# Remote-control humanoid toy robot with handset

**Who it is for**
- Children from about five, who want a robot that seems to walk, talks back and can be posed.
- We sell it under our own name, and a contract factory builds it. Every unit must work out of the box without adjustment.

**What it does**
- Crosses a smooth indoor floor with a walking look, and turns on the spot.
- Head and arms move with the walk. The arms can also be posed by hand and stay there. Forcing an arm must not harm the mechanism.
- Lights its eyes, speaks, and reacts to a hand in front of it and to a pat on the head.
- White body with metallic blue accents.

**Targets**
- 200,000 a year.
- Height 240 to 300 mm. At most 500 g with handset and cells.
- Top speed at least 0.2 m/s.
- One hour of play per charge. Recharged within three hours.
- Wireless handset with fifteen commands, one key each. It works at 5 m in a living room, runs on replaceable cells sold everywhere, and is at most 24 mm thick.

**Must fit**
- Our standard charging lead: micro-USB B, 5 V, 0.5 A, with a plug grip of up to 10.6 x 8.5 mm.

**Safety and abuse**
- EN 71-1 and EN IEC 62115. No cell can be reached without a tool.
- Survives a twist of 0.45 N m on head, forearm, hand, fingers, leg or foot, and a 90 N pull on the head.

**Who makes it**
- A general toy factory with plush sewing, die casting, blow and injection moulding, stamping, ultrasonic welding, spraying, pad printing and packing lines. Its suppliers cover electronics, motors, cells, rubber, springs, turned parts and print.

---

## What the walk has to carry

I allow 440 g for everything, of which about 60 g is the handset. The robot is then 0.38 kg, or 3.7 N on two feet. Normal running loads are small. The abuse twist of 0.45 N m is far larger than any working torque, so it sizes the stops and pivots.

| Question | Option | Sized at the brief's limits | Result |
|---|---|---|---|
| Walking look | Feet that really lift | With feet 58 mm apart, one hip holds 3.7 N x 29 mm = 107 mN m sideways in every step. Hips and ankles of both legs need drives | Loses |
| | Rigid legs on wheels | Two motors, but nothing swings | Loses |
| | Driven feet that stay down, legs that follow | Two motors drive, steer and swing the legs | Chosen |
| Motor place | In the torso | Each drive shaft crosses hip, knee and ankle | Loses |
| | In the feet | Only two wires cross those joints, and the weight sits low | Chosen |
| Handset link | Radio | Works round corners, but cannot sense a hand | Loses |
| | Infrared | The chest needs infrared parts for the hand anyway | Chosen |
| Handset cells | AA | About 4 mm thicker than AAA: 25 mm | Too thick |
| | AAA | 21.3 mm over the keys | Chosen |

## A gear motor inside a shoe

Each foot is 49 mm wide and 80 mm long. A size 130 motor lies across it, so plain spur gears reach the rear roller. Lying lengthways it would need a right-angle pair.

- **Speed.** Three stages (30/10, 30/8, 32/8) give 45:1. From 9,000 rpm the 22 mm roller turns at 200 rpm: π x 22 x 200 / 60 = 230 mm/s.
- **Torque.** 0.8 mN m x 45 x 0.7 = 25 mN m rated. With the weight over the hips, a rear roller carries about 1.3 N. Even at a friction of 1 it skids at 1.3 x 11 = 14 mN m, before the motor is overloaded.
- **Held roller.** The driver limits each motor to 0.6 A, which is 58 mN m at the roller and 58 / 8 = 7.3 N on the output teeth.

The front roller idles. Both axles are 2 mm steel in greased moulded holes. Roller and output gear are pressed on the knurled rear axle at the bench, so the gear case is open behind and the finished axle slides in.

## Keeping the torso upright on loose legs

Hip and knee are free hinges, so a leg alone would fold. An acetal link, 48 mm between eyes like the thigh, joins pelvis and shin 11 mm behind and 8 mm below the two pivots. This parallelogram keeps the shin upright while the thigh swings 13° each way. The feet end up to 2 x 48 x sin 13° = 21.6 mm apart.

The link hangs on a 3 mm steel rod through the pelvis. The rod also meets the ends of a window in each thigh and so stops the stride. A twist of 0.45 N m on the shin loads the link with up to 50 N, as the link then runs only 8.9 mm from the thigh's line. The rod stands out 11.8 mm to the link's middle, so it sees 50 x 11.8 / 2.65 = 223 MPa. Mild steel would be near its limit, so the rod is hardened shaft steel.

Spread legs let the body sink, and its weight spreads them further: 0.2 kg x 9.81 x 48 x sin 13° = 21 mN m. A hairpin spring at the left hip draws them together with an estimated 35 mN m at full stride.

## One rocker for head and arms

Forks on the hip levers turn an upright nylon rocker by 15°. It makes one leg go back as the other advances, turns the head through a friction ring, and works a crank at each shoulder by about 12°.

A stiff link to the arms would break when a child forces one. Each crank therefore drives its shoulder through a sprung clutch. The spring is pressed in by 2.6 mm and gives about 25 N. At a friction of 0.25 on two faces of 4.6 and 3.7 mm mean radius it slips near 50 mN m.

Arm lift, elbow, wrist, fingers and ankles hold by squeezed O-rings. A raised arm of 20 g needs about 0.02 x 9.81 x 50 = 10 mN m, and the lift ring is estimated at 30. The ankles, 14 mm behind the hips, hold up to 3.7 x 14 = 52 mN m with four such rings, an estimated 120.

## Packing the chest

The rocker needs the middle of the torso. The main board stands in front of it. The 600 mAh pouch cell and the 28 mm speaker lie behind it, under a screwed cover. A shelf on the cover keeps slack leads out of the gait.

Two emitters flank a receiver in a black shroud, whose collars pass right through the chest wall so that the emitters cannot blind the receiver. A second receiver serves the handset. Copper foil under the crown senses the pat. The wires from the charging socket end in a plug of their own pitch, so the 5 V fit no other socket on the board.

Two wires leave each motor, lie between pegs in shin and thigh, and enter the pelvis beside the hip. Four wires go up the hollow neck. The arms have none.

## Materials at 200,000 a year

| Pieces | Material | Process and what it asks |
|---|---|---|
| Body, limb and handset shells, hands, gear cases, cell cover, sensor shroud, pupils | ABS | Injection moulded, the shells as halves, walls mostly 1.5 to 2 mm, about 1° draft, window sides leaning 4° |
| Shoulder caps, thigh plates, domes, rings | ABS | Moulded apart and sprayed blue, so no masking on white shells |
| Visor, lenses, diffuser, power button | PC | Moulded, flanged behind the face |
| Links, levers, cranks, rollers, compound gears | Acetal | Moulded, for sliding |
| Rocker, shoulder shafts, slip discs, motor pinions, output gears | PA6 | Moulded, mostly running against acetal |
| Tyres | TPE | Moulded, stretched on |
| Keypad | Silicone | Pressed in one mat, carbon under fifteen keys |
| Clutch and centring springs | Spring steel | Coiled and bent wire |
| Three boards | FR4 | Etched and reflowed |

Motors, cell, speaker, charging socket, pins, O-rings, contacts and 2 mm thread-forming screws are bought.

## Building from the outside in

Each leg is built in its outer shells: drive, shin, thigh, link and lead. The inner shells then close it, with screws from the inner side. The pelvis closes round both legs and the link rod, the rocker drops in, and the head sits on it. With the chest on its face, hips and arms are laid in, the leads plugged, and the back screwed on. For service the back comes off first. Its leads are 90 to 100 mm long, so it can stand clear while they are unplugged.

## Check against the brief

- **Height:** met, 265 mm in a stride and 266 mm with legs together, within 240 to 300.
- **Mass:** not shown. The 440 g with handset and cells is an allowance against 500; the drawn volumes must be summed.
- **Speed:** met when gliding at 3.7 V, 0.23 m/s against 0.2. Striding pulses the feet in turn and is slower.
- **Walking look and turning:** to be tested. A rear roller gives about 1.3 N x 0.5 x 29 mm = 19 mN m of grip about the upright, against an estimated 14 needed to start a stride. The body will also waddle.
- **Head and arms with the walk:** to be tested. Geometry gives 15° and 12°, but only at full stride.
- **Posing and forced arms:** to be tested. An arm turns right round only when lifted 15°; lower, it meets the ear.
- **Play:** to be tested. An estimated draw gives 600 mAh / 540 mA = 1.1 h, which is a thin margin.
- **Charging:** to be tested. 600 / 300 = 2 h, and the tail must fit in the third hour.
- **Handset range:** to be tested. 20 mW/sr gives 0.8 mW/m² at 5 m, and furniture blocks it. The receiver faces forward; a robot walking away may need another behind.
- **Handset:** met, fifteen keys, two AAA cells and 21.3 mm of the 24 allowed.
- **Charging lead:** met. A flat of 11.2 x 9.1 mm in the back takes the 10.6 x 8.5 mm grip, and charging takes 0.3 of the 0.5 A.
- **Eyes, speech, hand and pat:** to be tested.
- **Twist and pull:** to be tested. The ankle's stop peg takes 0.45 / 0.0076 = 59 N. The lip that stops straight fingers is only 3.2 mm long and takes at least 0.45 / 0.0032 = 141 N; its bending stress must be worked out.
- **EN 71-1, EN IEC 62115:** to be tested. The cells lie behind screws, and the handset door's screw is captive.
- **Colours:** met for the white shells. The trim is sprayed blue, but its paint must still be specified as metallic.
- **No adjustment:** to be tested; part sizes alone set the clutch and rings.
- **Volume:** not shown. Mould cavities and the time for 55 screws a set have to be settled with the factory.

Trade-offs I accept, with two points open:

- The rollers stand only 1 mm below the sole, so carpet is out.
- There are no encoders, so moves are timed and distances vary. Open: motors 5% apart bend the robot's path to a 58 / 0.05 = 1,160 mm radius, so they must be paired or sensed.
- Gear friction can hold a stopped robot in its stride against the spring.
- Narrow mould shut-offs under 2° remain at the pelvis's rod slot and at steps of thighs and forearms. They will wear first. Open: they need more lean or hardened inserts before the moulds are cut.

design.py (build123d, millimetres) builds the pieces and their assembly, and ends with product, the parts list, where each made piece names the folder of its shop programs. Its other words: bodies: what moves as one, the first standing still; joins: how the copies of a body hold; joints: a tree, each at 0 in the pose drawn; stops: copies that meet at the end of a range; loops: pins that close a linkage; couples: gears, screws, belts and cables; followers: pushed along until they touch; rolls: how it runs on the floor; springs: their two ends; cables: drawn only; order: each copy with the way it comes from, and how far; show: about six seconds of the product at work; along: threaded on before the wire is fixed; beside: lies by the product; yearly: how many are made in a year; spec: the ratings, loads, sizes and flows of such a product; turn: leaves its place by turning; lead: screwed in along its way; drives: what moves each axis. Part 1 of 4:

FILE: design.py
"""Remote-control toy robot: moulded shells, a gear motor in each foot, a passive gait that sways arms and head, and its handset."""

import math
from bisect import bisect
from functools import cache
from itertools import accumulate

from build123d import *


# The robot faces -y and +x is its left. Limbs are drawn for the left side, with +x outward, and mirrored.
OUTER, INNER, FRONT, BACK = 1, -1, -1, 1
WALL, LEG_WALL, DRAFT = 1.5, 2, 1
FAR = 45  # a length that runs out of any shell
CORNER_R, ROOT_R, WINDOW_LEAN = 0.7, 0.4, 4  # inside corners between walls, and at ribs and posts; the sides of a window, where the mould shuts on itself

# Screwed joints: a boss whose tip sits in the end of a well, for thread-forming screws 2 x 8
SCREW_D, SCREW_LONG, SCREW_SHORT = 2, 8, 6
PAN_HEAD, WASHER_HEAD = [(1.9, 0), (1.9, 0.96), (1.3, 1.66)], [(4, 0), (4, 0.6), (1.9, 0.6), (1.9, 1.3), (1.3, 2)]
PILOT_D, CLEAR_D, BOSS_D, WELL_D, WELL_BORE = 1.6, 2.3, 4.3, 7, 4.4
SPIGOT, SEAT, CORE_DRAFT = 0.8, 2.3, 0.6
BOSS_EYE, WELL_EYE, KNEE_EYES = 4.8, 7.4, {OUTER: 4.65, INNER: 7.3}  # eyes that turn on a boss and on a well
# Across the step in a seam, outward from the wall's inside and along y: the front shell's tongue and the back one's rebate
LIP = {FRONT: [(0.1, -0.3), (0.85, -0.3), (0.85, 0.6), (0.6, 1), (0.15, 1)], BACK: [(-1, -0.3), (0.97, -0.3), (0.94, 1.2), (-1, 1.2)]}
RING_BORE, NECK_RING_BORE, RING_CORD, RING_GAP = 7, 4, 1.5, 1.2  # friction O-rings, squeezed by a fifth
STOUT_CORD, STOUT_GAP = 2, 1.6  # those that carry the body at the ankles and the arm in its cap
PIN_D, PIN_BORE, PRESS_BORE, AXLE_LENGTH = 2, 2.1, 1.99, 30  # axles and shafts, greased in their holes
KNURL_RISE, KNURL_RIDGES, AXLE_KNURLS = 0.1, 10, [(-4, 4), (12, 16)]  # straight knurls that cut into gears and rollers

# Legs
LEG_X, THIGH, STRIDE = 29, 48, 13
ANKLE, ANKLE_Z, ANKLE_TILT = (14, -60), 29, 12  # the ankle lies behind and below the knee
HIP_Z = ANKLE_Z - ANKLE[1] + THIGH * math.cos(math.radians(STRIDE))
LINK = (11, -8)  # the parallel link's pins, from hip and knee
LINK_WIDE, LINK_SHANK, LINK_EYE, LINK_BOSS_D, ROD_D, ROD_LENGTH, LINK_PIN_LENGTH = 6, (-2.6, 1.4), 3.1, 6.4, 3, 65, 16
THIGH_CLIP, SHIN_CLIP, LEAD_X = (-2, -28), (0, -32), 3  # where pairs of pegs keep the motor's lead in the outer shells
# Rows of a limb: z, front, back, outer and inner half width, fullness (2 an ellipse, 5 nearly square)
THIGH_ROWS = [(-50, -21, 15, 15, 14.5, 3.6), (-42, -21, 15.5, 15, 14.5, 3.6), (-30, -20, 16.5, 15.4, 15, 3.3), (-16, -18.5, 16.5, 15.2, 15, 3.1), (-8, -16.8, 16, 14.4, 13.8, 2.9),
              (0, -14.7, 14.5, 13, 11.6, 2.7), (5, -13, 12.5, 11.4, 9.4, 2.5), (10, -10, 9.5, 8.7, 6.4, 2.3), (13.5, -6, 6, 5.2, 3.4, 2.1), (14.8, -2.5, 2.5, 2, 1.3, 2)]
THIGH_END, THIGH_END_BACK, THIGH_BEVEL, HIP_FLAT, HIP_FLAT_R = -44.5, -39, [(-24, -36.5), (-19.2, -44.5)], 11, 19.5
KNEE_R, KNEE_TONGUE, KNEE_TONGUE_R, KNEE_TONGUE_BACK, KNEE_FACE = 9.7, 8.5, 16.3, 5.9, {OUTER: 15.8, INNER: 16}
THIGH_SCREWS = [(-9.6, -5.6, 8, 172, 8), (-9.5, -THIGH - 5.5, 6.5, 208, 8)]  # y, z, depth of the pilot, direction and length of its web
TRUNNION_D, TRUNNION_FLATS, TRUNNION_BORE, TRUNNION_ROOT, HIP_PLAY, HIP_WIRE = 11, 9, 6, -3.5, 0.15, (-3, -9.5)
PLATE_OUTLINE = [(-6, 7.5, 5), (-5, -15, 6), (-13, -20.5, 3), (-9.5, -26, 2.5), (-2, -23, 4), (4, -30, 2), (9.5, -27.5, 2.5), (6, -14, 8), (6.5, 7.5, 5)]
PLATE_FACE, PLATE_LEAN, PLATE_PEGS, PEG_D = 15.6, 5, [(0, 1), (1, -19)], 3
SHIN_ROWS = [(-68, -6, 19, 16.5, 15.4, 3.4), (-61, -9.5, 20.5, 17.2, 15.6, 3.4), (-55, -12.5, 21.5, 18.2, 16, 3.3), (-47, -14.8, 23.5, 19, 16.4, 3.2), (-36, -16.5, 24, 18.8, 16.3, 3.2),
             (-24, -18, 21, 17.2, 15.4, 3.3), (-14, -19, 15.5, 15.6, 14.7, 3.6), (-4.5, -20, 12, 15.2, 14.6, 3.8), (-2.4, -19, 11.5, 14.4, 13.8, 3.8)]
SHIN_END, ANKLE_EYE_R, ANKLE_FLAT, INSTEP_R, INSTEP_HALF = -57, 6, 15.3, 32.2, 7
SHIN_SCREWS = [(0, 0, 13), (-9.6, -51, 7, 185, 10), (16.5, -29, 10, 15, 9)]
TEARDROPS = [[(-14, -20.5, 3.4), (-13, -32, 5), (0, -33.5, 8), (13, -26, 1.3), (-2, -27, 6), (-6, -20.5, 3)], [(-12.6, -40.5, 3.2), (-11.8, -49, 3.2), (1, -49, 8), (14, -38, 1.3), (-1, -42, 10)]]
TRIM_RING = (16.8, 12.4, 1.3)  # outside, bore, height
# Rows of the foot, from the floor under the ankle: z at the toe, toe, heel, outer and inner half width, rise toward the heel
FOOT_ROWS = [(1, -61.5, 15.5, 25.3, 21, 0), (3.5, -63, 17, 26.8, 22.5, 0), (15, -61, 16, 25, 21.6, 0.05), (17.5, -58, 15, 22.6, 19.8, 0.05), (26, -54.3, 14, 19.8, 17.8, 0), (36, -47, 13, 16, 14.5, 0)]
FOOT_WIDEST, FOOT_FULLNESS, DECK_Z, DECK_FROM = -30, (2.7, 4), 22.6, -22
DOME_AT, DOME_SLOPE, INSTEP_DOME = (-45.5, 29.8), 24, (15.5, 16, 4.4)
DOME_TAB = WALL + 0.3  # under each blue dome
ANKLE_R, ANKLE_FACE, ANKLE_STOP, ANKLE_PEG_D, RING_SEAT_D = 10.5, {OUTER: 22.6, INNER: 21}, (-4, 6.5), 3.4, 11.2
FOOT_SCREWS = [(0, ANKLE_Z, 13.5), (-55.6, 11.2, 8, 168, 9)]

# Foot drive: a motor across the foot, two compound gears, and an output gear on the rear roller's axle
MODULE, MOTOR_TEETH, PINION_TEETH, WHEEL_TEETH, OUTPUT_TEETH, SHIFT, BACKLASH = 0.5, 10, 8, 30, 32, 0.3, 0.1
RATIO = WHEEL_TEETH**2 * OUTPUT_TEETH / (MOTOR_TEETH * PINION_TEETH**2)
ROLLER_D, DRUM_D, IDLER_D, TYRE_WIDTH = 22, 18, 12, 14
REAR_AXLE, FRONT_AXLE, GEAR_RISE = (-0.5, ROLLER_D / 2), (-47, IDLER_D / 2), 4
CENTRES = [MODULE * (a + b) / 2 for a, b in ((MOTOR_TEETH, WHEEL_TEETH), (PINION_TEETH, WHEEL_TEETH), (PINION_TEETH, OUTPUT_TEETH))]
GEAR_Y, GEAR_Z = REAR_AXLE[0] - CENTRES[2] * math.cos(math.radians(GEAR_RISE)), REAR_AXLE[1] + CENTRES[2] * math.sin(math.radians(GEAR_RISE))
MOTOR_AT, GEAR_PINS = (GEAR_Y - CENTRES[1] - CENTRES[0], GEAR_Z), [(GEAR_Y - CENTRES[1], GEAR_Z), (GEAR_Y, GEAR_Z)]
GEAR_PLANES, WHEEL_FACE, PINION_END, PINION_LENGTH, OUTPUT_FACE, GEAR_PIN, GEAR_PINS_AT, AXLE_END = (10, 11.9, 14.1), 1.6, 4.5, 3, 16.3, (1.5, 10), (8.1, 9.1), 19.1
GATE_WELL_AT, GATE_WELL_D, GATE_WELL, GATE_GROOVE, OUTPUT_HUB_D = 4.2, 3, 0.4, 0.2, 3.6
MOTOR_FACE, MOTOR_CAN, MOTOR_EDGE_R, MOTOR_SHAFT, MOTOR_TAG = 8, (20, 15, 25), 0.8, 4.8, (-22, 4, 9.6)  # size 130, with a drawn can
CASE_WALL, CASE_SIDE, CASE_R, CASE_NOSE, CASE_HALF, CASE_RIM, CASE_PEG, CASE_PEG_D = 1.2, 1.15, 0.5, 11.4, 9.2, 16.6, 21, 4.2
RIM_ROOM = 0.45  # round the idle roller and the output gear, where they pass a wall
MOTOR_RPM, MOTOR_RATED, MOTOR_STALL, GEAR_EFFICIENCY = 9000, 0.0008, 0.0035, 0.7
IDLE_AMPS, STALL_AMPS, DRIVER_AMPS = 0.15, 1, 0.6  # the driver limits the current, and with it the torque
MOTOR_PEAK = MOTOR_STALL * (DRIVER_AMPS - IDLE_AMPS) / (STALL_AMPS - IDLE_AMPS)

# Pelvis and torso. Rows: z, half width, depth in front, depth behind, fullness
PELVIS_ROWS = [(122, 7, 6, 8, 2.6), (123.5, 12, 11.5, 13.5, 2.8), (126.5, 15.8, 15.5, 17, 3.1), (131, 17.2, 18.5, 19.5, 3.2), (138, 17.3, 21, 20.7, 3.2), (143, 17.7, 22, 21.3, 3.1),
               (147, 21.7, 22.6, 21.8, 2.9), (151, 27.3, 23.1, 22.2, 2.7), (154, 29, 23.6, 22.6, 2.6)]
BELT_ROWS = [(151.6, 27, 22.4, 21.5, 2.6), (154.5, 30.4, 25.4, 23.8, 2.6), (157.4, 30.6, 25.5, 24, 2.6), (159.7, 27.5, 23.2, 21.5, 2.6)]
APRON_ROWS = [(122.8, -7), (124, -13), (127, -17.3), (131, -20.2), (137, -22.7), (145, -24.2), (154.4, -25)]  # z and crest of the raised panel
PELVIS_SIDE, LEVER_BEARING, ROCKER_FOOT, CROTCH_WEB = 17.3, (4, 5.6), (141.5, 143.5), {FRONT: 1.5, BACK: 5.3}
PELVIS_SCREWS = [(-18.5, 154.4, 12, 90, 4.6), (18.5, 154.4, 12, 90, 4.6), (0, 133.5, 10)]
PELVIS_LIPS, TORSO_LIPS = [[(27.5, 154), (28.2, 157)]], [[(29.8, 174), (33.5, 186)], [(25, 215.3), (20, 217.2)]]
WAIST, WAIST_Z = (17, 10), 160  # the pelvis's neck inside the torso
CHEST_ROWS = [(WAIST_Z, 27.8, 26.2, 23.5, 2.6), (164, 28.5, 27.6, 24.3, 2.6), (168, 30.4, 29, 25.2, 2.6), (173, 33.2, 29.8, 26, 2.6), (178, 34.8, 30, 26.4, 2.6), (190, 35.9, 29.7, 26.4, 2.6),
              (199, 35.3, 27.4, 25.2, 2.6), (208, 33, 23.2, 21.8, 2.6), (214, 29.8, 18.8, 17.8, 2.6), (217, 26, 15.4, 14.6, 2.6), (219, 20.7, 12, 11.4, 2.6), (221, 17.6, 7.5, 7.5, 2.6)]
CHEST_WALL, RIB_SINKS = 1.9, (0, 0.9, 1.7, 2.3)
RIB_LINES = [[(0, 174.6), (8, 174.6), (15.5, 170.8), (40, 179.6)], [(0, 171.4), (8, 171.4), (15.5, 166.8), (40, 176)], [(0, 162.9), (15, 163.4), (40, 171.5)]]
BIB, BIB_DEPTH, COLLAR_Z = [(12.4, 189.8, 5.5), (17.5, 216, 3), (17.5, 224, 3)], 0.9, 215.3
BUTTON_Z, BUTTON_D, BUTTON_FACE, BUTTON_LEAN, SENSOR_Z, SENSOR_PITCH, SENSOR_D, LENS_Z, LENS_D = 199, 10.6, -27.1, 19, 181.3, 11, 8.4, 166.3, 4.6
TORSO_SCREWS = [screw for side in (-1, 1) for screw in ((side * 14.5, 209.3, 12), (side * 21.2, 168, 12, 90 - side * 110, 9))]
BOARD_Y, BOARD_THICK, BOARD_Z, BOARD_HOLES = -17, 1.2, 184, [(-18, 10), (18, 10), (-13, -17), (13, -17)]
BOARD_OUTLINE = [(-18.5, -21, 2), (18.5, -21, 2), (18.5, -13.5, 2), (23, -9, 2), (23, 14, 2), (17, 20.5, 2), (-17, 20.5, 2), (-23, 14, 2), (-23, -9, 2), (-18.5, -13.5, 2)]
# Sockets on the back of the main board: x, z from its middle, height
PLUGS = {"battery": (0, -15.5, 6.6), "charging": (14.6, -8.6, 4.3), "left motor": (4.8, -8.6, 4.7), "right motor": (-4.8, -8.6, 4.7), "speaker": (-14.6, -8.6, 4.7), "head": (-7, 16.6, 4.7)}
SENSOR_FACE, WINDOW_D, WINDOW_FLANGE, WINDOW_BACK, WINDOW_LIP, BEZEL = -29.1, 5, 6, 1.1, 0.9, 0.7
SHROUD_SEAT, BUTTON_SEAT, LENS_SEAT, SWITCH = -24.2, -22.2, -23.4, (6, 2.7, 3.1)  # the switch: side, height of its case, height in all
PLUNGER_D, PLUNGER_LENGTH, KEY_GAP, KEY_TRAVEL = 3, 2, 0.3, round(SWITCH[2] - SWITCH[1], 1)
SPEAKER_Z, SPEAKER_Y, SPEAKER = 187, 21.5, (28, 2.3, 14, 5)  # frame and its height, magnet, height in all
CELL, CELL_POCKET, CELL_Y, CELL_SWELL = (42, 6, 25), (43.5, 26), 9.5, 0.5  # a 602540 pouch with its protection board on one end
SOCKET_Z, SOCKET_Y, SOCKET_SCREW = 168, 15, 7.5
SOCKET_LENGTH, USB_GRIP, USB_GRIP_GAP = 7.8, (10.6, 8.5), 1  # the largest grip of a micro-USB B plug, and how far the shell under it stands before the socket
COVER_THICK, COVER_Y, COVER_SCREWS, SHELF_Z, SHELF_Y = 1.2, CELL_Y - CELL_SWELL, [(0, 203.6, 5.6), (12.2, 171.9, 5.6)], (175.4, 176.8), -6

# Gait: forks on the hips turn an upright rocker, whose upper arms work the shoulder cranks
LEVER_ARM, HIP_REACH, SHOULDER_REACH, CRANK_ARM, BALL_D, FORK_GAP, ROCKER_D = 12, 10.5, 13.5, 17, 4, 4.2, 4
LEVER_PLATE, LEVER_HUB, LEVER_HUB_D, LEVER_JOURNAL = (9.2, 11.8), 15, 14.4, 7
# The centring spring is a light hairpin on the left lever's journal. Its legs pinch a lug of the lever and two ribs of the pelvis with 13 N mm,
# and with 35 N mm at full stride. Hips, knees, links and forks run in silicone grease
SPRING_WIRE, SPRING_R, SPRING_PITCH, SPRING_TURNS, SPRING_LEG, SPRING_PRELOAD, SPRING_X = 0.9, 4.1, 0.95, 2.5, 12.5, 8, 8.6
SPRING_LUG, SPRING_RIB_Y, SPRING_GRIP = (-7.4, -5.2), -10, SPRING_R - SPRING_WIRE / 2
SWAY = math.degrees(math.asin(LEVER_ARM * math.tan(math.radians(STRIDE)) / HIP_REACH))
SHOULDER, SHOULDER_TILT = (31.5, 0, 204), 17
JOURNAL_D, JOURNAL_END, SPINDLE_D, SQUARE, SHAFT_HEAD = 9, -5.2, 5.4, 3.8, (12, 2, 4)
CRANK_THICK, DISC_THICK, CLUTCH_SPRING = 3, 1.6, (0.9, 7.4, 6.2, 8.8)  # wire, outside, fitted and free length

# Head
HEAD_Z, HEAD_R, HEAD_WALL, FACE_DEPTH, NECK_R, NECK_TURN = 241.8, 23.2, 1.8, 0.6, 9.3, 45
EAR_X, EAR_R, EAR_DOME, FIN_X, FIN_TOP = 25.8, 9.6, (16.6, 16.6, 3.2), 21.6, 19.8
FACE = [(0, -16.6, 14), (9.3, -12.8, 0.8), (12.3, -15, 0.8), (14.6, -13, 0.8), (13, -10.4, 0.8), (18, 0, 17), (13.2, 10.6, 0.8), (14.6, 13.2, 0.8), (12.3, 15.5, 0.8), (0, 9.6, 16)]
VISOR = [(13.9, -8.1, 0.5), (16.9, 0, 18), (13.9, 8.1, 0.5)]
EYE_X, EYE_D, PUPIL_D, MOUTH_Z = 8.2, 12, 8.2, -11.4
HEAD_SCREWS, EYE_BOARD_Y, EYE_BOARD_HOLES = [(-12, -11.6, 10, 224, 8), (12, -11.6, 10, -44, 8)], -7, [(0, 13), (0, -16)]
PUPIL_PEG_D, PUPIL_PEG_END = 2.4, -15.2
EYE_BOARD_THICK, EYE_PLUG, TOUCH_PAD, NECK_WIRE = 1, (0, -4.5, 4.7), (7.2, 8.6), -5.6
EYE_BOARD = [(-4, -19, 2), (4, -19, 2), (7, -8.5, 2), (14, -6.5, 2), (14, 7.5, 2), (4, 16.5, 2), (-4, 16.5, 2), (-14, 7.5, 2), (-14, -6.5, 2), (-7, -8.5, 2)]

# Arms. Rows of the cap: along the shoulder's axis, bottom, top, half depth
CAP_ROWS = [(0.4, -13.8, 13.6, 13), (3, -14.5, 14, 13.7), (10, -15, 14.2, 14.2), (18, -14.5, 14.2, 14), (23, -11.5, 13.6, 12.8), (26, -7, 11.6, 10.8), (27.2, -3.5, 9.5, 9)]
CAP_FULLNESS, CAP_PANEL, CAP_SLOT = (4.6, 2.3), (4.6, 20.6, -9, 1), 7.3
CAP_FACET, CAP_FACET_FROM, CAP_FACET_ANGLE = [(-10, -15), (27.4, -15, 13), (27.4, 25), (-10, 25)], 7.6, 33  # round its lower and outer edge
LIFT_AT, LIFT_RANGE, ARM_HEAD_R, ARM_HALF, ARM_NECK = (14.8, -1), 90, 9.3, 6.8, 6
UPPER_ARM, FOREARM, HAND, ELBOW_RANGE, WRIST_RANGE, FINGER_RANGE = 34, 36, 26, 90, 90, 80
BICEPS_ROWS = [(-29.7, 9.8, 9.2), (-23, 10.3, 10), (-16.5, 10.4, 10.3), (-15.5, 9.7, 9.6)]  # z, half depth, half width
ELBOW_R, ELBOW_TONGUE, ELBOW_BARREL, BICEPS_SCREW = 6.8, 6.3, 9.6, (0, -21.5, 7.5, -90, 4.6)
FOREARM_ROWS = [(-30, -9.9, 9.9, 9.9, 9.9, 2), (-25, -10.1, 10.1, 10.3, 10, 2.2), (-17, -10.7, 10.7, 11.2, 10.5, 2.8), (-8, -10.4, 10.4, 10.9, 10.5, 3.3), (8, -9.8, 9.8, 10.3, 10.3, 3.5)]
CUFF = [(9.4, -26), (10.5, -27.2), (10.5, -31), (11.2, -33), (10.3, -FOREARM)]
FOREARM_SCREWS, FOREARM_DOME, FOREARM_DOME_AT = [(0, 0, 8), (0, -27.3, 7.5)], (10.4, 14, 3.4), (10.2, -17)
ELBOW_FACE, ELBOW_RING_R, FOREARM_CREASE, CREASE = 11, 4.2, [(-6, -6.6), (12, -12.2)], (0.7, 0.35)  # the crease: width, depth
WRIST_PEG, WRIST_FLANGE, WRIST_LUG, WRIST_RECESS = 5.6, 8.6, (4.6, 7.6, 1.8), 0.9
HAND_SEAM, HAND_SCREW, KNUCKLE_R, KNUCKLE_HALF, STUB_D = 4.5, (0, -14, 6.3), 3.4, 9, 3
KNUCKLE_CORD, KNUCKLE_RING_Y, KNUCKLE_PIN, KNUCKLE_EYE_TOP = 1, 8.78, (1.5, 23), -22.8
# Rows of the hand: z, half breadth, height of the back and of the palm over the seam
HAND_ROWS = [(-HAND - 3.2, 11.4, 3.7, 1.6), (-HAND, 12, 4.7, 3.4), (-21, 12.3, 6.3, 4), (-14, 12.3, 8, 4.6), (-9, 11.8, 7.8, 7.3), (-4.5, 10.8, 6.6, 11.4), (-0.3, 9.4, 5, 13.3)]
FINGER_PITCH, FINGER_THICK, FINGER_LENGTHS = 5.8, 4.9, (19, 20, 20, 19)
THUMB_Y, THUMB_ROOT, THUMB = -6.6, (5.4, -13, -6.6), [(-9.6, -9.4), (-14.6, -12.5), (-14.8, -18), (-11.6, -22.6)]
POSE = {1: (33, 12, 59, 34, 66), -1: (-24, 4, 58, 48, 74)}
CLEAR_OF_EAR = 15  # lifted so far, an arm turns right round; lower, it meets the ear

# Handset, drawn upright with its keys toward -y
HANDSET = [(7.7, 0, 9), (14.3, 12.5, 40), (23, 57.9, 200), (25.1, 97.5, 11), (10.6, 104.4, 30)]
HANDSET_PANEL = [(4.8, 6.3, 5.5), (9.3, 14.7, 30), (18.9, 56.2, 200), (22.6, 96.3, 10), (10.1, 102.3, 30)]
HANDSET_FRONT, HANDSET_BACK, HANDSET_AT, HANDSET_TURN = -6.7, 13, (-86, -64), -15
KEY_TOP, MAT_THICK, KEY_PLAY = -8.3, 1, 0.25
GATE_LUG, GATE_ROOM = (2.6, 1.5, 1.3), 1  # width, depth and height, and the room beside it
KEY_WEB, KEY_STROKE, KEY_CONTACT_D, EMITTER_D, EMITTER_Z, EMITTER_PAD_Z, LEAD_PITCH = (0.6, 0.3), 0.4, 3, 3, 99.2, 97.6, 2.54
CENTRE_KEYS = [[(6.2, 87.8, 0.8), (3.5, 97.1, 2), (0, 89.8, 9)], [(6.2, 70.7, 0.8), (3.5, 61.4, 2), (0, 68.7, 9)], [(7.3, 80.5, 0.8), (5, 87.1, 6)], [(7.3, 78, 0.8), (5, 71.4, 6)], [(6, 53.1, 1.2), (6, 59.1, 1.2)]]
SIDE_KEYS = [[(8.5, 73, 0.8), (17.2, 76.3, 2), (17.2, 82.2, 2), (8.5, 85.5, 0.8), (10.4, 79.2, 9)], [(8.5, 53.9, 1), (16.4, 57.1, 1), (17.4, 62.6, 1), (8.5, 59.3, 1)], [(1.2, 44, 1), (14, 46.6, 1), (15.2, 52.3, 1), (1.2, 49.8, 1)],
             [(1.2, 35, 1), (11.5, 37, 1), (12.6, 42.7, 1), (1.2, 40.9, 1)], [(1.2, 26.1, 1), (8.6, 27.1, 1), (9.7, 32.8, 1), (1.2, 32, 1)]]
HANDSET_SCREWS, HANDSET_JOINT = [(-14, 92.6, 6.5), (14, 92.6, 6.5), (0, 15.4, 6.5)], 2.5
BAY, BAY_Z, BAY_FLOOR, AAA = (22.6, 49), 55.5, 0.6, (10.3, 44.3)  # two IEC R03 cells
DOOR_TOP, DOOR_HOOK, DOOR_GRIP = 85, (4, 2.2, 1.3), (4.5, 75, 82)  # the hook: half width, reach, thickness; the thumb's recess: half width, from, to
DOOR_SCREW_Z, DOOR_BOSS_D, DOOR_SEAT, DOOR_BOSS_END, SCREW_NECK, CAPTIVE_D = 25.5, 6.8, 11.3, 10.1, (1.4, 3), 1.7
PIP_HEIGHT = 1.3  # of the contact at a cell's plus end


def spot(axis, u, v, level):
    """The point u, v in the plane that is square to the axis at that level."""
    return Vector({"x": (level, u, v), "y": (u, level, v), "z": (u, v, level)}[axis])


def slope(angle):
    return math.tan(math.radians(angle))


def polar(centre, radius, angle):
    return centre[0] + radius * math.cos(math.radians(angle)), centre[1] + radius * math.sin(math.radians(angle))


def mirrored(corners):
    """A whole outline from its right half, which is given from the bottom up."""
    return [*corners, *((-u, *rest) for u, *rest in reversed(corners) if u)]


def oblong(u0, u1, v0, v1, radius=0):
    return [(u0, v0, radius), (u1, v0, radius), (u1, v1, radius), (u0, v1, radius)]


def outline(axis, corners, level, grow=0.0):
    """A closed wire through corners (u, v, radius), grown outward by so much."""
    points = [complex(*c[:2]) for c in corners]
    hand = math.copysign(1, sum((a.conjugate() * b).imag for a, b in zip(points, points[1:] + points[:1])))
    at = lambda p: spot(axis, p.real, p.imag, level)
    bends = []
    for k, p in enumerate(points):
        come, go = ((b - a) / abs(b - a) for a, b in ((points[k - 1], p), (p, points[(k + 1) % len(points)])))
        turn = math.atan2((go / come).imag, (go / come).real)
        out = -1j * hand * (come + go) / abs(come + go)
        p += out * grow / math.cos(turn / 2)
        convex = math.copysign(1, turn * hand)
        radius = max(corners[k][2] + grow * convex, 0.2) if corners[k][2:] and corners[k][2] else 0
        run = radius * abs(math.tan(turn / 2))
        bends.append((p - come * run, p - out * convex * radius * (1 / math.cos(turn / 2) - 1), p + go * run))
    edges = []
    for (start, middle, end), following in zip(bends, bends[1:] + bends[:1]):
        if abs(end - start) > 1e-6:
            edges.append(Edge.make_three_point_arc(at(start), at(middle), at(end)))
        if abs(following[0] - end) > 1e-6:
            edges.append(Edge.make_line(at(end), at(following[0])))
    return Wire(edges)


def tiers(axis, corners, *levels, smooth=False):
    """A loft through one outline at several (level, grow)."""
    return Solid.make_loft([outline(axis, corners, *level) for level in levels], ruled=not smooth)


def prism(axis, corners, start, end, draft=DRAFT, grow=0.0):
    """An extrusion that has the outline's size at start and narrows by the draft; a negative draft widens it."""
    if not draft:
        return Solid.extrude(Face(outline(axis, corners, start, grow)), spot(axis, 0, 0, end - start))
    return tiers(axis, corners, (start, grow), (end, grow - abs(end - start) * slope(draft)))


def on_level(edges, axis, level):
    """Those of the edges that lie in the plane square to the axis at that level."""
    return [edge for edge in edges if all(abs(getattr(edge @ t, axis.upper()) - level) < 0.01 for t in (0, 0.3, 1))]


def off_level(edges, axis, level):
    return [edge for edge in edges if not on_level([edge], axis, level)]


def rounded(solid, axis, level, radius):
    """The solid with the rim of its end at that level rounded: cut from a piece, it leaves a round inside corner."""
    return solid.fillet(radius, on_level(solid.edges(), axis, level))


def post(axis, at, d, start, end, draft=0.0):
    """A round post or hole, d across at start, that narrows by the draft; a negative draft widens it."""
    plane, length = Plane(spot(axis, *at[:2], start), z_dir=spot(axis, 0, 0, end - start)), abs(end - start)
    return Solid.make_cone(d / 2, d / 2 - length * slope(draft), length, plane) if draft else Solid.make_cylinder(d / 2, length, plane)


def turned(axis, at, profile):
    """A profile of (radius, level, corner radius) revolved about the axis through at."""
    across = {"x": "z", "y": "z", "z": "y"}[axis]
    corners = [((level, r) if axis == "x" else (r, level)) + tuple(rest) for r, level, *rest in profile]
    return Solid.revolve(Face(outline(across, corners, 0)), 360, Axis((0, 0, 0), spot(axis, 0, 0, 1))).moved(Location(spot(axis, *at, 0)))


def ball(at, d):
    return Solid.make_sphere(d / 2, Plane(at, x_dir=(0, 0, 1), z_dir=(1, 0, 0)))


def section(axes, side, along, low, high, height, full_low, full_high, base=0.0, lean=0.0, widest=None, rise=0.0):
    """Half a section of a shell: from low to high on the parting, and so high toward the side. axes: along, across, pull."""
    widest = (low + high) / 2 if widest is None else widest
    a, b = ((2 ** (-1 / n) - 0.5) / 0.375 for n in (full_low, full_high))
    draft = height * slope(1.5 * DRAFT)
    poles = [(low, base), (low + a * draft, a * height), (widest + a * (low - widest + draft), height), (widest, height), (widest + b * (high - widest - draft), height), (high - b * draft, b * height), (high, base)]
    points = [Vector(*(dict(zip(axes, (along + lean * w + rise * (u - low), u, side * w)))[k] for k in "xyz")) for u, w in poles]
    return Wire([Edge.make_bspline(points, [0] * 4 + [0.5] * 3 + [1] * 4, 3), Edge.make_line(points[-1], points[0])])


def evenly(rows, count):
    """So many rows at even steps, on curves that pass through the given ones and never overshoot them."""
    steps = [math.hypot(b[0] - a[0], max(abs(v - u) for u, v in zip(a[1:4], b[1:4]))) for a, b in zip(rows, rows[1:])]
    rates = [[(v - u) / h for u, v in zip(a, b)] for a, b, h in zip(rows, rows[1:], steps)]
    slopes = [rates[0], *([2 * p * q / (p + q) if p * q > 0 else 0 for p, q in zip(a, b)] for a, b in zip(rates, rates[1:])), rates[-1]]
    run, out = [0, *accumulate(steps)], []
    for i in range(count):
        k = min(bisect(run, s := run[-1] * i / (count - 1)), len(steps)) - 1
        t, h = (s - run[k]) / steps[k], steps[k]
        out.append([(1 + 2 * t) * (1 - t) ** 2 * a + t * (1 - t) ** 2 * h * p + t * t * (3 - 2 * t) * b + t * t * (t - 1) * h * q for a, b, p, q in zip(rows[k], rows[k + 1], slopes[k], slopes[k + 1])])
    return out


def half(axes, side, rows, wall=0.0, count=16):
    """One half of a smooth body through rows (along, low, high, height, fullness, fullness), with draft on its ends.
    With a wall: the room inside it, which reaches past the parting."""
    if wall:
        fine, rows = evenly(rows, 240), []
        first, last = fine[0][0] + wall, fine[-1][0] - wall
        for row in ([min(max(r[0], first), last), *r[1:]] for r in fine[::4]):
            near = [(r, math.sqrt(wall**2 - (r[0] - row[0]) ** 2)) for r in fine if abs(r[0] - row[0]) < wall]
            row[1:4] = max(r[1] + d for r, d in near), min(r[2] - d for r, d in near), min(r[3] - d for r, d in near)
            if row[3] > 0.8 and row[2] - row[1] > 2 and (not rows or row[0] > rows[-1][0] + 0.01):
                rows.append(row)
    return Solid.make_loft([section(axes, side, *row, base=-0.5 * bool(wall), lean=slope(0.7 * DRAFT) * (1 - 2 * k / (count - 1))) for k, row in enumerate(evenly(rows, count))])


def limb_rows(rows, side):
    return [(z, front, back, outer if side == OUTER else inner, n, n) for z, front, back, outer, inner, n in rows]


def limb(rows, side, wall=0.0):
    """The outer or inner half of a thigh, shin or forearm."""
    return half("zyx", side, limb_rows(rows, side), wall)


def trunk_rows(rows, side, sunk=0.0):
    return [(z, sunk - a, a - sunk, (front if side == FRONT else back) - sunk, n, n) for z, a, front, back, n in rows]


def webs(axis, screws, d, start, end):
    """Ribs that tie posts of that size to a near wall, for each screw that names a direction and a length."""
    rib = lambda at, toward, length: [polar(polar(at, out, toward), 0.38 * d * way, toward + 90) for out, way in ((0, -1), (length, -1), (length, 1), (0, 1))]
    return [prism(axis, rib(at[:2], *at[3:]), start, end, -CORE_DRAFT) for at in screws if at[3:]]


def bosses(axis, way, screws, level=0):
    """Posts for screws that point that way."""
    return [*(post(axis, at, BOSS_D, level - way * SPIGOT, way * FAR, -CORE_DRAFT) for at in screws), *webs(axis, screws, BOSS_D, level + way * 0.4, way * FAR)]


def boss_tips(axis, way, screws, level=0):
    """The ends of the posts, which stand past the parting and locate the other shell."""
    tip = [(0, -SPIGOT), (BOSS_D / 2 - 0.3, -SPIGOT), (BOSS_D / 2, 0.3 - SPIGOT), (BOSS_D / 2, 0.2), (0, 0.2)]
    return [turned(axis, at[:2], [(r, level + way * h) for r, h in tip]) for at in screws]


def pilots(axis, way, screws, level=0):
    return [post(axis, at, PILOT_D + 0.06, level - way, level + way * at[2], CORE_DRAFT) for at in screws]


def wells(axis, way, screws, level=0):
    """Tubes from the other shell's wall, down which the screws go."""
    return [*(post(axis, at, WELL_D, level + way, -way * FAR, -CORE_DRAFT) for at in screws), *webs(axis, screws, WELL_D, level + way, -way * FAR)]


def well_bores(axis, way, screws, level=0):
    """Room for head and driver, the hole for the shank, and the socket for the post's tip."""
    head, hole, socket = WELL_BORE / 2, CLEAR_D / 2, BOSS_D / 2 + 0.15
    bore = [(0, 2), (socket, 2), (socket, -SPIGOT), (hole, -SPIGOT), (hole, -SEAT), (head, -SEAT), (head + FAR * slope(CORE_DRAFT), -FAR), (0, -FAR)]
    return [turned(axis, at[:2], [(r, level + way * h) for r, h in bore]) for at in screws]


def lips(side, lines):
    """Straight steps in a seam at y = 0, on both sides; each line runs up the wall's inside."""
    play = 0.3 * (side == BACK)
    places = [(Pos(x0, 0, z0) * Rot(0, math.degrees(math.atan2(x1 - x0, z1 - z0)), 0), math.hypot(x1 - x0, z1 - z0)) for (x0, z0), (x1, z1) in lines]
    return both_sides(*(place * prism("z", LIP[side], -play, length + play, 0) for place, length in places))


def both_sides(*solids):
    return [s for solid in solids for s in (solid, solid.mirror(Plane.YZ))]


def other_hand(piece):
    return mirror(piece, Plane.YZ)


def dome(size, wall=0.0):
    """An oval dome with a low rim on z = 0, or the hollow under it."""
    across, along, height, rim = size[0] / 2 - 1.6 * wall, size[1] / 2 - 1.6 * wall, size[2] - wall, 0.3 if wall else 0.9
    radius = (across**2 + (height - rim) ** 2) / (2 * (height - rim))
    edge, middle, top = (Vector(r, 0, height - radius + math.sqrt(radius**2 - r**2)) for r in (across, across / 2, 0))
    profile = Wire([Edge.make_three_point_arc(edge, middle, top), *Wire.make_polygon([top, (0, 0, 0), (across + 0.02, 0, 0), edge], close=False).edges()])
    cap = Solid.revolve(Face(profile), 360, Axis.Z)
    return cap if across == along else cap.transform_geometry(Matrix([[1, 0, 0, 0], [0, along / across, 0, 0], [0, 0, 1, 0]]))


def row_at(rows, along):
    return min(evenly(rows, 300), key=lambda row: abs(row[0] - along))


def draped(axis, side, corners, rows, depth, run):
    """A cutter for a recess in the half body through these rows: its walls lean so far in for each millimetre down."""
    fine, across = evenly(rows, 300), "Y" if axis == "x" else "X"

    def level(p):
        _, low, high, height, n, _ = min(fine, key=lambda row: abs(row[0] - p.Z))
        return height * max(1 - abs((2 * getattr(p, across) - low - high) / (high - low)) ** n, 0.05) ** (1 / n)

    def wire(down, flat=None):
        lifted = lambda p: p + spot(axis, 0, 0, side * (level(p) - down if flat is None else flat))
        return Wire([Edge.make_spline([lifted(edge @ (k / 3)) for k in range(4)]) for edge in outline(axis, corners, 0, -run * down).order_edges()])

    return Solid.make_loft([wire(-0.5, FAR), wire(-0.5), wire(depth + 0.5), wire(depth + 0.5, 0.2)], ruled=True)


def teeth(count, shift, start, end):
    """A spur gear about x with 20 degree involute teeth, one of them toward +y."""
    pitch, pressure = MODULE * count / 2, math.radians(20)
    base, tip, root = pitch * math.cos(pressure), pitch + MODULE * (1 + shift), pitch - MODULE * (1.25 - shift)
    involute = lambda r: math.tan(a := math.acos(min(base / r, 1))) - a
    width = lambda r: math.degrees((MODULE * (math.pi / 2 + 2 * shift * math.tan(pressure)) - BACKLASH / 2) / (2 * pitch) + involute(pitch) - involute(r))
    flank, edges = (max(root, base), (max(root, base) + tip) / 2, tip), []
    for k in range(count):
        point = lambda r, way, ahead=0: spot("x", *polar((0, 0), r, 360 * (k + ahead) / count + way * width(r)), start)
        edges += [Edge.make_three_point_arc(*(point(r, -1) for r in flank)), Edge.make_line(point(tip, -1), point(tip, 1)), Edge.make_three_point_arc(*(point(r, 1) for r in flank[::-1]))]
        floor = [point(flank[0], 1), *([point(root, 1), point(root, -1, 1)] if root < base else []), point(flank[0], -1, 1)]
        edges += [Edge.make_line(a, b) for a, b in zip(floor, floor[1:])]
    return Solid.extrude(Face(Wire(edges)), Vector(end - start, 0, 0))


# ---------------------------------------------------------------- legs

KNEE = (0, -THIGH)
LINK_R, LINK_ANGLE = math.hypot(*LINK), math.degrees(math.atan2(LINK[1], LINK[0]))


def thigh_body(side, wall=0.0):
    """Half a thigh with its knee tongue, or with a wall the room in it."""
    tongue = [(-KNEE_TONGUE_R, 8 - THIGH), (-KNEE_TONGUE_R, -THIGH - 9.4, KNEE_TONGUE_R), (-5.4, -THIGH - 15.7, 2), (KNEE_TONGUE_BACK, -THIGH - 4, 6), (KNEE_TONGUE_BACK, 14.5 - THIGH)]
    end = [(-30, THIGH_BEVEL[0][1]), *THIGH_BEVEL, (0, THIGH_END), (5, THIGH_END_BACK), (30, THIGH_END_BACK), (30, -70), (-30, -70)]
    with BuildPart() as body:
        add(limb(THIGH_ROWS, side, wall))
        add(prism("x", end, -side, side * 20, -DRAFT, wall), mode=Mode.SUBTRACT)
        add(post("x", KNEE, 2 * (KNEE_R + 0.4 + wall), side * (KNEE_TONGUE - 0.5 - wall), side * 20, -DRAFT), mode=Mode.SUBTRACT)
        add(prism("x", tongue, -side * 0.5 * bool(wall), side * (KNEE_TONGUE - wall), DRAFT, -wall))
        if side == INNER:  # a flat that clears the pelvis
            flat = [(0, wall - HIP_FLAT), (HIP_FLAT_R + wall / 2, wall - HIP_FLAT), (HIP_FLAT_R + 5 + wall / 2, wall - 20), (0, wall - 20)]
            add(turned("x", (0, 0), flat), mode=Mode.SUBTRACT)
    return body.part


def link_slots(side):
    """Openings in the back of the thigh, where the link's ends swing out."""
    return [prism("x", oblong(start, 25, low, high, 0.8), -side, side * (LINK_WIDE / 2 + 0.8)) for start, low, high in ((KNEE_TONGUE_BACK + 0.2, -46, -32), (10, -13.5, -2))]


def wire_clip(at):
    """Two pegs, between which the motor's lead is laid before the leg is closed."""
    return [post("x", (at[0] + way * 2, at[1]), 2.2, 0.5, FAR, -CORE_DRAFT) for way in (-1, 1)]


@cache
def make_left_thigh_outer():
    with BuildPart() as room:
        add(thigh_body(OUTER, LEG_WALL))
        add([*bosses("x", OUTER, THIGH_SCREWS), *wire_clip(THIGH_CLIP)], mode=Mode.SUBTRACT)
        # a rib that ends the link rod's play
        add(prism("x", [polar((0, 0), LINK_R + out, LINK_ANGLE + way * STRIDE) for out, way in ((-0.4, -1), (0.7, -1), (0.7, 1), (-0.4, 1))], ROD_LENGTH / 2 - LEG_X + 0.3, 20, -CORE_DRAFT), mode=Mode.SUBTRACT)
    with BuildPart() as thigh:
        add(thigh_body(OUTER))
        add(room.part, mode=Mode.SUBTRACT)
        add(boss_tips("x", OUTER, THIGH_SCREWS))
        add([*pilots("x", OUTER, THIGH_SCREWS), post("x", KNEE, KNEE_EYES[OUTER], 1, 20), *link_slots(OUTER)], mode=Mode.SUBTRACT)
        add(prism("x", [(y, z - THIGH) for y, z in ((-3.5, -8.5), (0.5, -12.5), (3, -10), (-1, -6))], -1, LEAD_X + 1.5), mode=Mode.SUBTRACT)  # the motor's lead comes up through the tongue
        add([post("x", at, PEG_D + 0.2, 9, 20) for at in PLATE_PEGS], mode=Mode.SUBTRACT)
    return thigh.part


@cache
def make_left_thigh_inner():
    r, tip, shoulder = TRUNNION_D / 2, LEVER_PLATE[1] - LEG_X, LEVER_HUB - LEG_X
    swing = STRIDE + 0.3 + math.degrees(math.asin(ROD_D / 2 / LINK_R))
    window = [(*polar((0, 0), r, LINK_ANGLE + way * swing), 0.5) for r, way in ((LINK_R - 1.9, -1), (LINK_R + 2.8, -1), (LINK_R + 2.8, 1), (LINK_R - 1.9, 1))]
    with BuildPart() as room:
        add(thigh_body(INNER, LEG_WALL))
        add(wells("x", OUTER, THIGH_SCREWS), mode=Mode.SUBTRACT)
        # the trunnion's root, with gussets that spread a side load on the leg
        add([post("x", (0, 0), TRUNNION_D - 1, TRUNNION_ROOT, -FAR, -CORE_DRAFT), *webs("x", [(0, 0, 0, 90, 15), (0, 0, 0, -78, 24), (0, 0, 0, 210, 8)], 2, TRUNNION_ROOT - 0.5, -FAR)], mode=Mode.SUBTRACT)
    with BuildPart() as thigh:
        add(thigh_body(INNER))
        # the trunnion that turns in the pelvis, with two flats for the hip lever
        add(turned("x", (0, 0), [(0, -7.6), (r + 1.05, -7.6), (r + 1, -HIP_FLAT - 0.5), (r + 0.02, -HIP_FLAT - 0.5), (r - 0.03, tip + 0.4), (r - 0.4, tip), (0, tip)]))
        add([prism("x", oblong(way * TRUNNION_FLATS / 2, way * (r + 1), -r, r), shoulder + 0.05, tip - 1, 0) for way in (-1, 1)], mode=Mode.SUBTRACT)
        add(room.part, mode=Mode.SUBTRACT)
        add([post("x", (0, 0), TRUNNION_BORE, 0, tip + WALL, DRAFT), post("x", (0, 0), CLEAR_D, -5, tip - 1)], mode=Mode.SUBTRACT)
        add([*well_bores("x", OUTER, THIGH_SCREWS), post("x", KNEE, KNEE_EYES[INNER], -1, -20), *link_slots(INNER)], mode=Mode.SUBTRACT)
        # the link rod's window, whose ends stop the stride, and the way for the motor's lead
        add([prism("x", window, -2.5, -20, -CORE_DRAFT, -0.03), post("x", HIP_WIRE, 6, -5, -20)], mode=Mode.SUBTRACT)
    return thigh.part


@cache
def make_left_thigh_plate():
    lean = Pos(PLATE_FACE, 0, 0) * Rot(0, -PLATE_LEAN, 0)
    with BuildPart() as plate:
        add(lean * tiers("x", PLATE_OUTLINE, (-8, 0.85), (-0.9, 0), (0, -1)))
        add(Pos(0.03, 0, 0) * limb(THIGH_ROWS, OUTER), mode=Mode.SUBTRACT)
        add([post("x", at, PEG_D, PLATE_FACE - 4.2 - at[1] * slope(PLATE_LEAN), PLATE_FACE - 1 - at[1] * slope(PLATE_LEAN)) for at in PLATE_PEGS])  # pegs
    return plate.part


def make_parallel_link():
    """It joins pelvis and shin behind the thigh's pivots and keeps the shin upright."""
    end, r = LINK_WIDE / 2, LINK_EYE / 2
    eye = [(0, -end), (r + 0.6, -end), (r, 0.8 - end), (r, end - 0.8), (r + 0.6, end), (0, end)]
    with BuildPart() as link:
        with BuildSketch(Plane.YZ):
            with Locations((sum(LINK_SHANK) / 2, -THIGH / 2)):
                Rectangle(LINK_SHANK[1] - LINK_SHANK[0], THIGH)
            with Locations((0, 0), (0, -THIGH)):
                Circle(LINK_BOSS_D / 2)
        extrude(amount=end, both=True)
        add([turned("x", (0, z), eye) for z in (0, -THIGH)], mode=Mode.SUBTRACT)
    return link.part


def shin_body(side, wall=0.0):
    """Half a shin with its rear lug, ankle eye and instep tongue, or with a wall the room in it."""
    base = -side * 0.5 * bool(wall)
    lug = [(5, -2.4), (18.2, -2.4, 1.8), (18.2, -13, 3), (12, -19), (5, -19)]
    instep = post("x", ANKLE, 2 * (INSTEP_R - wall), base, side * (INSTEP_HALF - wall), WINDOW_LEAN if wall else DRAFT) & prism("x", oblong(-25, 0, ANKLE[1] - 5, -41), -side, side * 10, DRAFT, -wall)
    with BuildPart() as body:
        add(limb(SHIN_ROWS, side, wall))
        add(prism("x", lug, base, side * (11 - wall), DRAFT, -wall))
        add(instep)
        add(post("x", ANKLE, 2 * (ANKLE_R + 0.5 + wall), side * (ANKLE_FLAT - wall), side * 25, -15 if wall else -DRAFT), mode=Mode.SUBTRACT)
        add(post("x", ANKLE, 2 * (ANKLE_EYE_R - wall), base, side * (ANKLE_FLAT - wall), CORE_DRAFT))
    return body.part


def shin_half(side, supports):
    """The shell of half a shin round these posts: a cheek for the knee on top, open below."""
    face, hem = KNEE_FACE[side], ANKLE[1] - 5.2
    below = [(-30, SHIN_END - 0.8), (2, SHIN_END - 0.8, 8), (8.5, hem, 3), (30, hem), (30, -80), (-30, -80)]
    with BuildPart() as room:
        add(shin_body(side, LEG_WALL))
        add(post("x", (0, 0), 2 * (KNEE_R - WALL), side * 8, side * (face - WALL), DRAFT))
        add(prism("x", oblong(-17, 15.6, -7, 14, 0.8), -side * 0.5, side * (KNEE_TONGUE + 0.5), WINDOW_LEAN, 0.5))
        add(prism("x", oblong(-4, ANKLE[0] + 2.5, -75, SHIN_END + 1), -side * 0.5, side * (ANKLE_FLAT - WALL - 0.05), WINDOW_LEAN, 0.7))
        add(supports, mode=Mode.SUBTRACT)
    with BuildPart() as shin:
        add(shin_body(side))
        cheek = [(0, KNEE_TONGUE + 0.5), (KNEE_R, KNEE_TONGUE + 0.5), (KNEE_R - 0.15, face, 0.8), (0, face)]
        add([turned("x", (0, 0), [(r, side * x, *rest) for r, x, *rest in cheek]), post("x", (0, 0), 10, 0, side * 10)])
        add([room.part, prism("x", below, -side, side * 25, -CORE_DRAFT)], mode=Mode.SUBTRACT)
    return shin.part


def pin_socket(side):
    """A boss for one end of the link's pin, with braces that tie it to the calf."""
    face = LINK_WIDE / 2 + 0.2
    return [post("x", LINK, LINK_BOSS_D, side * face, side * 20, -DRAFT), *webs("x", [(*LINK, 0, -75, 12), (*LINK, 0, 0, 7)], 2.2, side * (face + 0.4), side * 20)]


def pin_hole(side, d):
    """It narrows to d at its floor, where it holds the pin's end without play."""
    face, r, floor = LINK_WIDE / 2 + 0.2, d / 2, LINK_PIN_LENGTH / 2 + 0.2 * (side == INNER)
    return turned("x", LINK, [(radius, side * x) for radius, x in ((0, face), (r + 0.45, face), (r + 0.05, face + 0.4), (r, floor), (0, floor))])


@cache
def make_left_shin_outer():
    thrust = post("x", (0, 0), 7, KNEE_TONGUE + 0.15, 20, -CORE_DRAFT)
    swing = ANKLE_TILT + 0.3 + math.degrees(math.asin(ANKLE_PEG_D / 2 / math.hypot(*ANKLE_STOP)))
    radius, angle = math.hypot(*ANKLE_STOP), math.degrees(math.atan2(ANKLE_STOP[1], ANKLE_STOP[0]))
    window = [(*polar(ANKLE, r, angle + way * swing), 0.4) for r, way in ((radius - 2, -1), (radius + 2.2, -1), (radius + 2.3, 0), (radius + 2.2, 1), (radius - 2, 1), (radius - 2, 0))]
    with BuildPart() as drops:
        add([draped("x", OUTER, drop, limb_rows(SHIN_ROWS, OUTER), 0.6, 0.9) for drop in TEARDROPS])
        add(limb(SHIN_ROWS, OUTER, 0.6), mode=Mode.SUBTRACT)
    with BuildPart() as shin:
        add(shin_half(OUTER, [*bosses("x", OUTER, SHIN_SCREWS), thrust, *pin_socket(OUTER), *wire_clip(SHIN_CLIP)]))
        add(boss_tips("x", OUTER, SHIN_SCREWS))
        add(post("x", (0, 0), TRIM_RING[1] - 0.16, KNEE_FACE[OUTER] - 0.5, KNEE_FACE[OUTER] + 1))
        add([*pilots("x", OUTER, SHIN_SCREWS), pin_hole(OUTER, ROD_D), post("x", ANKLE, BOSS_EYE + 0.1, 10, 20), prism("x", window, 12, 20, 0)], mode=Mode.SUBTRACT)
        add(drops.part, mode=Mode.SUBTRACT)
    return shin.part


@cache
def make_left_shin_inner():
    face = -KNEE_FACE[INNER]
    thrust = post("x", (0, 0), 9.4, -KNEE_TONGUE - 0.15, -20, -CORE_DRAFT)
    with BuildPart() as shin:
        add(shin_half(INNER, [*wells("x", OUTER, SHIN_SCREWS), thrust, *pin_socket(INNER)]))
        add([*well_bores("x", OUTER, SHIN_SCREWS), pin_hole(INNER, ROD_D + 0.02), post("x", ANKLE, WELL_EYE + 0.1, -10, -20)], mode=Mode.SUBTRACT)
        add(post("x", (0, 0), TRIM_RING[1], face + 0.5, face - 1, -30), mode=Mode.SUBTRACT)
    return shin.part


def make_trim_ring():
    outside, bore, height = TRIM_RING
    with BuildPart() as ring:
        with BuildSketch(Plane.XY):
            add(Face(outline("z", [(0, bore / 2), (0, outside / 2), (height, outside / 2 - 0.2, 0.8), (height, bore / 2)], 0)))
        revolve(axis=Axis.X)
    return ring.part


INSTEP = Pos(0, *DOME_AT) * Rot(DOME_SLOPE, 0, 0)

def foot_body(side, wall=0.0):
    """Half a foot with its step, instep and saddle, or with a wall the room in it."""
    lifts = (0.85 * wall, wall / 2, -wall / 2, -wall / 2, 0, 0)
    rings = [section("zyx", side, z + lift, toe + wall * 1.1, heel - wall, (outer if side == OUTER else inner) - wall * 1.1, *FOOT_FULLNESS, base=-0.5 * bool(wall), lean=slope(0.7) * (k == 0), widest=FOOT_WIDEST, rise=rise)
             for k, ((z, toe, heel, outer, inner, rise), lift) in enumerate(zip(FOOT_ROWS, lifts))]
    above = [(*polar(DOME_AT, -30, DOME_SLOPE),), (*polar(DOME_AT, 9, DOME_SLOPE), 5), (-31.5, 32.5, 3), (-25, 26.5, 8), (-8, DECK_Z, 10), (30, DECK_Z), (30, 50), (-75, 50)]
    with BuildPart() as body:
        add(Solid.make_loft(rings, ruled=True))
        add(tiers("x", above, (-side, wall), (side * 30, wall + 31 * slope(DRAFT))), mode=Mode.SUBTRACT)
        add(INSTEP * Rot(0, 0, 90) * turned("z", (0, 0), [(9, 0.6 - wall * 1.1), (36, -11 - wall * 1.1), (36, 5), (9, 5)]), mode=Mode.SUBTRACT)
    return body.part


def foot_room(side):
    """The room in half a foot, rounded along the sole and under the deck that carries the ankle's cheek."""
    base = -side * 0.5
    with BuildPart() as room:
        add(foot_body(side, WALL))
        fillet([edge for edge in off_level(room.edges(), "x", base) if (edge @ 0.5).Z < FOOT_ROWS[1][0] + WALL], WALL)
    with BuildPart() as heel:
        add(room.part)
        split(bisect_by=Plane.XZ.offset(-DECK_FROM), keep=Keep.BOTTOM)
        fillet([edge for edge in off_level(heel.edges(), "x", base) if (edge @ 0.5).Z > DECK_Z - 2 and abs((edge @ 0).Y - (edge @ 1).Y) > 1], CORNER_R)
    return split(room.part, Plane.XZ.offset(-DECK_FROM)) + heel.part


def foot_half(side, supports, sockets):
    """The shell of half a foot round these posts and the drive's sockets, with its ankle cheek, the windows of the rollers and the idle roller's bearing."""
    face, gap, wide = ANKLE_FACE[side], ANKLE_FLAT + 0.4, TYRE_WIDTH / 2 + 0.7
    cheek = [(0, gap), (ANKLE_R, gap), (ANKLE_R - 0.15, face, 1.2), (0, face)]
    hollow = post("x", (0, ANKLE_Z), 2 * (ANKLE_R - WALL), side * (gap - 0.5), side * (face - WALL), DRAFT) & prism("x", oblong(-12, 12, DECK_Z - 0.1, 45), side * 10, side * 25, CORE_DRAFT)
    with BuildPart() as room:
        add(foot_room(side))
        add(sockets, mode=Mode.SUBTRACT)
        fillet([edge for edge in room.edges(Select.NEW) if abs((edge @ 0.5).X) > face - 2.5], ROOT_R)
        add(rounded(hollow, "x", side * (face - WALL), ROOT_R))
        add(prism("x", oblong(-28.3, 6.3, 18.2, 45, 1.5), -side * 0.5, side * 14.4, WINDOW_LEAN))  # the deck is open under the shin
        add(Solid.make_loft([outline("x", oblong(toe, heel, DECK_Z - 0.55, 30), side * x, -grow) for x, toe, heel, grow in ((-0.5, -18, 9.6, 0), (gap, -8.8, 8.36, gap * slope(CORE_DRAFT)))], ruled=True))
        add(prism("x", oblong(-INSTEP_R - 1, -20, 23, 45), -side * 0.5, side * (INSTEP_HALF + 0.4), WINDOW_LEAN))
        add([*supports, post("x", FRONT_AXLE, 4.6, side * (wide - 0.1), side * FAR, -CORE_DRAFT), *webs("x", [(*FRONT_AXLE, 0, -90, 5)], 2.4, side * (wide + 0.2), side * FAR)], mode=Mode.SUBTRACT)
    with BuildPart() as foot:
        add(foot_body(side))
        add(turned("x", (0, ANKLE_Z), [(r, side * x, *rest) for r, x, *rest in cheek]))
        add(post("x", (0, ANKLE_Z), 2 * ANKLE_R + 0.2, side * 12, side * (gap + 0.5), CORE_DRAFT) & prism("x", oblong(-12, 12, 15, DECK_Z - 0.5), side * 10, side * 25, CORE_DRAFT))
        add(room.part, mode=Mode.SUBTRACT)
        add([prism("x", oblong(y - w, y + w, -1, 3.6), -side, side * wide, WINDOW_LEAN) for (y, _), w in ((REAR_AXLE, 8.5), (FRONT_AXLE, 6.3))], mode=Mode.SUBTRACT)
        add([post("x", FRONT_AXLE, PIN_D + 0.02, side * (AXLE_LENGTH / 2 + 0.2), 0, -CORE_DRAFT), INSTEP * prism("x", oblong(-2.55, 2.55, -3, 3), -side, side * 1.05, 0)], mode=Mode.SUBTRACT)
    return foot.part


@cache
def make_left_foot_outer():
    axis, face, seat = (0, ANKLE_Z), ANKLE_FACE[OUTER], ANKLE_FLAT + STOUT_GAP
    radius, angle = math.hypot(*ANKLE_STOP), math.degrees(math.atan2(ANKLE_STOP[1], ANKLE_STOP[0]))
    sockets = [post("x", at, CASE_PEG_D + 2.6, LID_FACE + 0.05, FAR, -CORE_DRAFT) - post("x", at, CASE_PEG_D + 0.17, LID_FACE, FAR + 1, CORE_DRAFT) for at in (REAR_AXLE, GEAR_PINS[0])]  # for the gear lid
    with BuildPart() as foot:
        add(foot_half(OUTER, bosses("x", OUTER, FOOT_SCREWS), sockets))
        # the ankle's pivot, the seat of its friction ring and three ribs that centre this
        add([post("x", axis, BOSS_D, 0.2, ANKLE_FLAT + 1, -CORE_DRAFT), post("x", axis, RING_SEAT_D, seat, face - 1, -CORE_DRAFT) - post("x", axis, RING_BORE + 0.4, seat, face, CORE_DRAFT)])
        add(webs("x", [(*axis, 0, angle + way, RING_BORE / 2 - 0.1) for way in (0, 120, 240)], 1.4, ANKLE_FLAT + 0.5, seat + 0.6))
        add(webs("x", [(*axis, 0, angle + way, length) for way, length in ((0, radius), (120, 4.5), (240, 4.5))], 1.7, seat + 0.3, face - 1))
        # the peg that ends its tilt
        add([post("x", polar(axis, radius, angle), ANKLE_PEG_D, ANKLE_FLAT - 1.3, face - 1, -CORE_DRAFT), post("x", polar(axis, radius + 0.35, angle), ANKLE_PEG_D + 0.9, ANKLE_FLAT + 0.6, face - 1, -CORE_DRAFT)])
        add([*boss_tips("x", OUTER, FOOT_SCREWS), post("x", axis, TRIM_RING[1] - 0.16, face - 0.5, face + 1)])
        add(pilots("x", OUTER, FOOT_SCREWS), mode=Mode.SUBTRACT)
        add(post("x", REAR_AXLE, MODULE * (OUTPUT_TEETH + 2 - 2 * SHIFT) + 2 * RIM_ROOM, CASE_RIM + 0.3, 0, -CORE_DRAFT), mode=Mode.SUBTRACT)  # a flute in the sole clears the output gear
    return foot.part


@cache
def make_left_foot_inner():
    axis, face = (0, ANKLE_Z), -ANKLE_FACE[INNER]
    cradle = post("x", MOTOR_AT, 12.6, MOTOR_FACE - MOTOR_CAN[2] - 0.35, -FAR, -CORE_DRAFT) - post("x", MOTOR_AT, 10.3, -10, -FAR - 1, CORE_DRAFT)  # for the motor's end
    with BuildPart() as foot:
        add(foot_half(INNER, [*wells("x", OUTER, FOOT_SCREWS), cradle], [post("x", REAR_AXLE, 4.6, -TYRE_WIDTH / 2 - 0.7, -FAR, -CORE_DRAFT)]))
        add(post("x", REAR_AXLE, PIN_BORE, AXLE_AT - 0.8, 0, -CORE_DRAFT), mode=Mode.SUBTRACT)  # the driven axle's bearing
        # the ankle's pivot and the shoulder that squeezes its friction ring
        add([post("x", axis, WELL_D, 0, face + 1, -CORE_DRAFT), post("x", axis, RING_SEAT_D, -ANKLE_FLAT - STOUT_GAP, face + 1, -CORE_DRAFT)])
        add([*well_bores("x", OUTER, FOOT_SCREWS), post("x", axis, TRIM_RING[1], face + 0.5, face - 1, -30)], mode=Mode.SUBTRACT)
    return foot.part


def trim_dome(size, tab):
    """A hollow dome with a tab under it that is cemented into the shell."""
    with BuildPart() as trim:
        add(dome(size))
        add(dome(size, 1.2), mode=Mode.SUBTRACT)
        add(prism("z", oblong(-tab[0] / 2, tab[0] / 2, -tab[1] / 2, tab[1] / 2), -DOME_TAB, size[2] - 1.1, -CORE_DRAFT, -0.03))
    return trim.part


def make_instep_dome():
    return trim_dome(INSTEP_DOME, (2, 5))


# ---------------------------------------------------------------- foot drive

CASE_OUTLINE = [(MOTOR_AT[0] - CASE_NOSE, GEAR_Z - CASE_HALF, 6.5), (REAR_AXLE[0] + CASE_HALF, GEAR_Z - CASE_HALF, CASE_HALF - 0.6),
                (REAR_AXLE[0] + CASE_HALF, GEAR_Z + CASE_HALF, CASE_HALF), (MOTOR_AT[0] - CASE_NOSE, GEAR_Z + CASE_HALF, 6.5)]
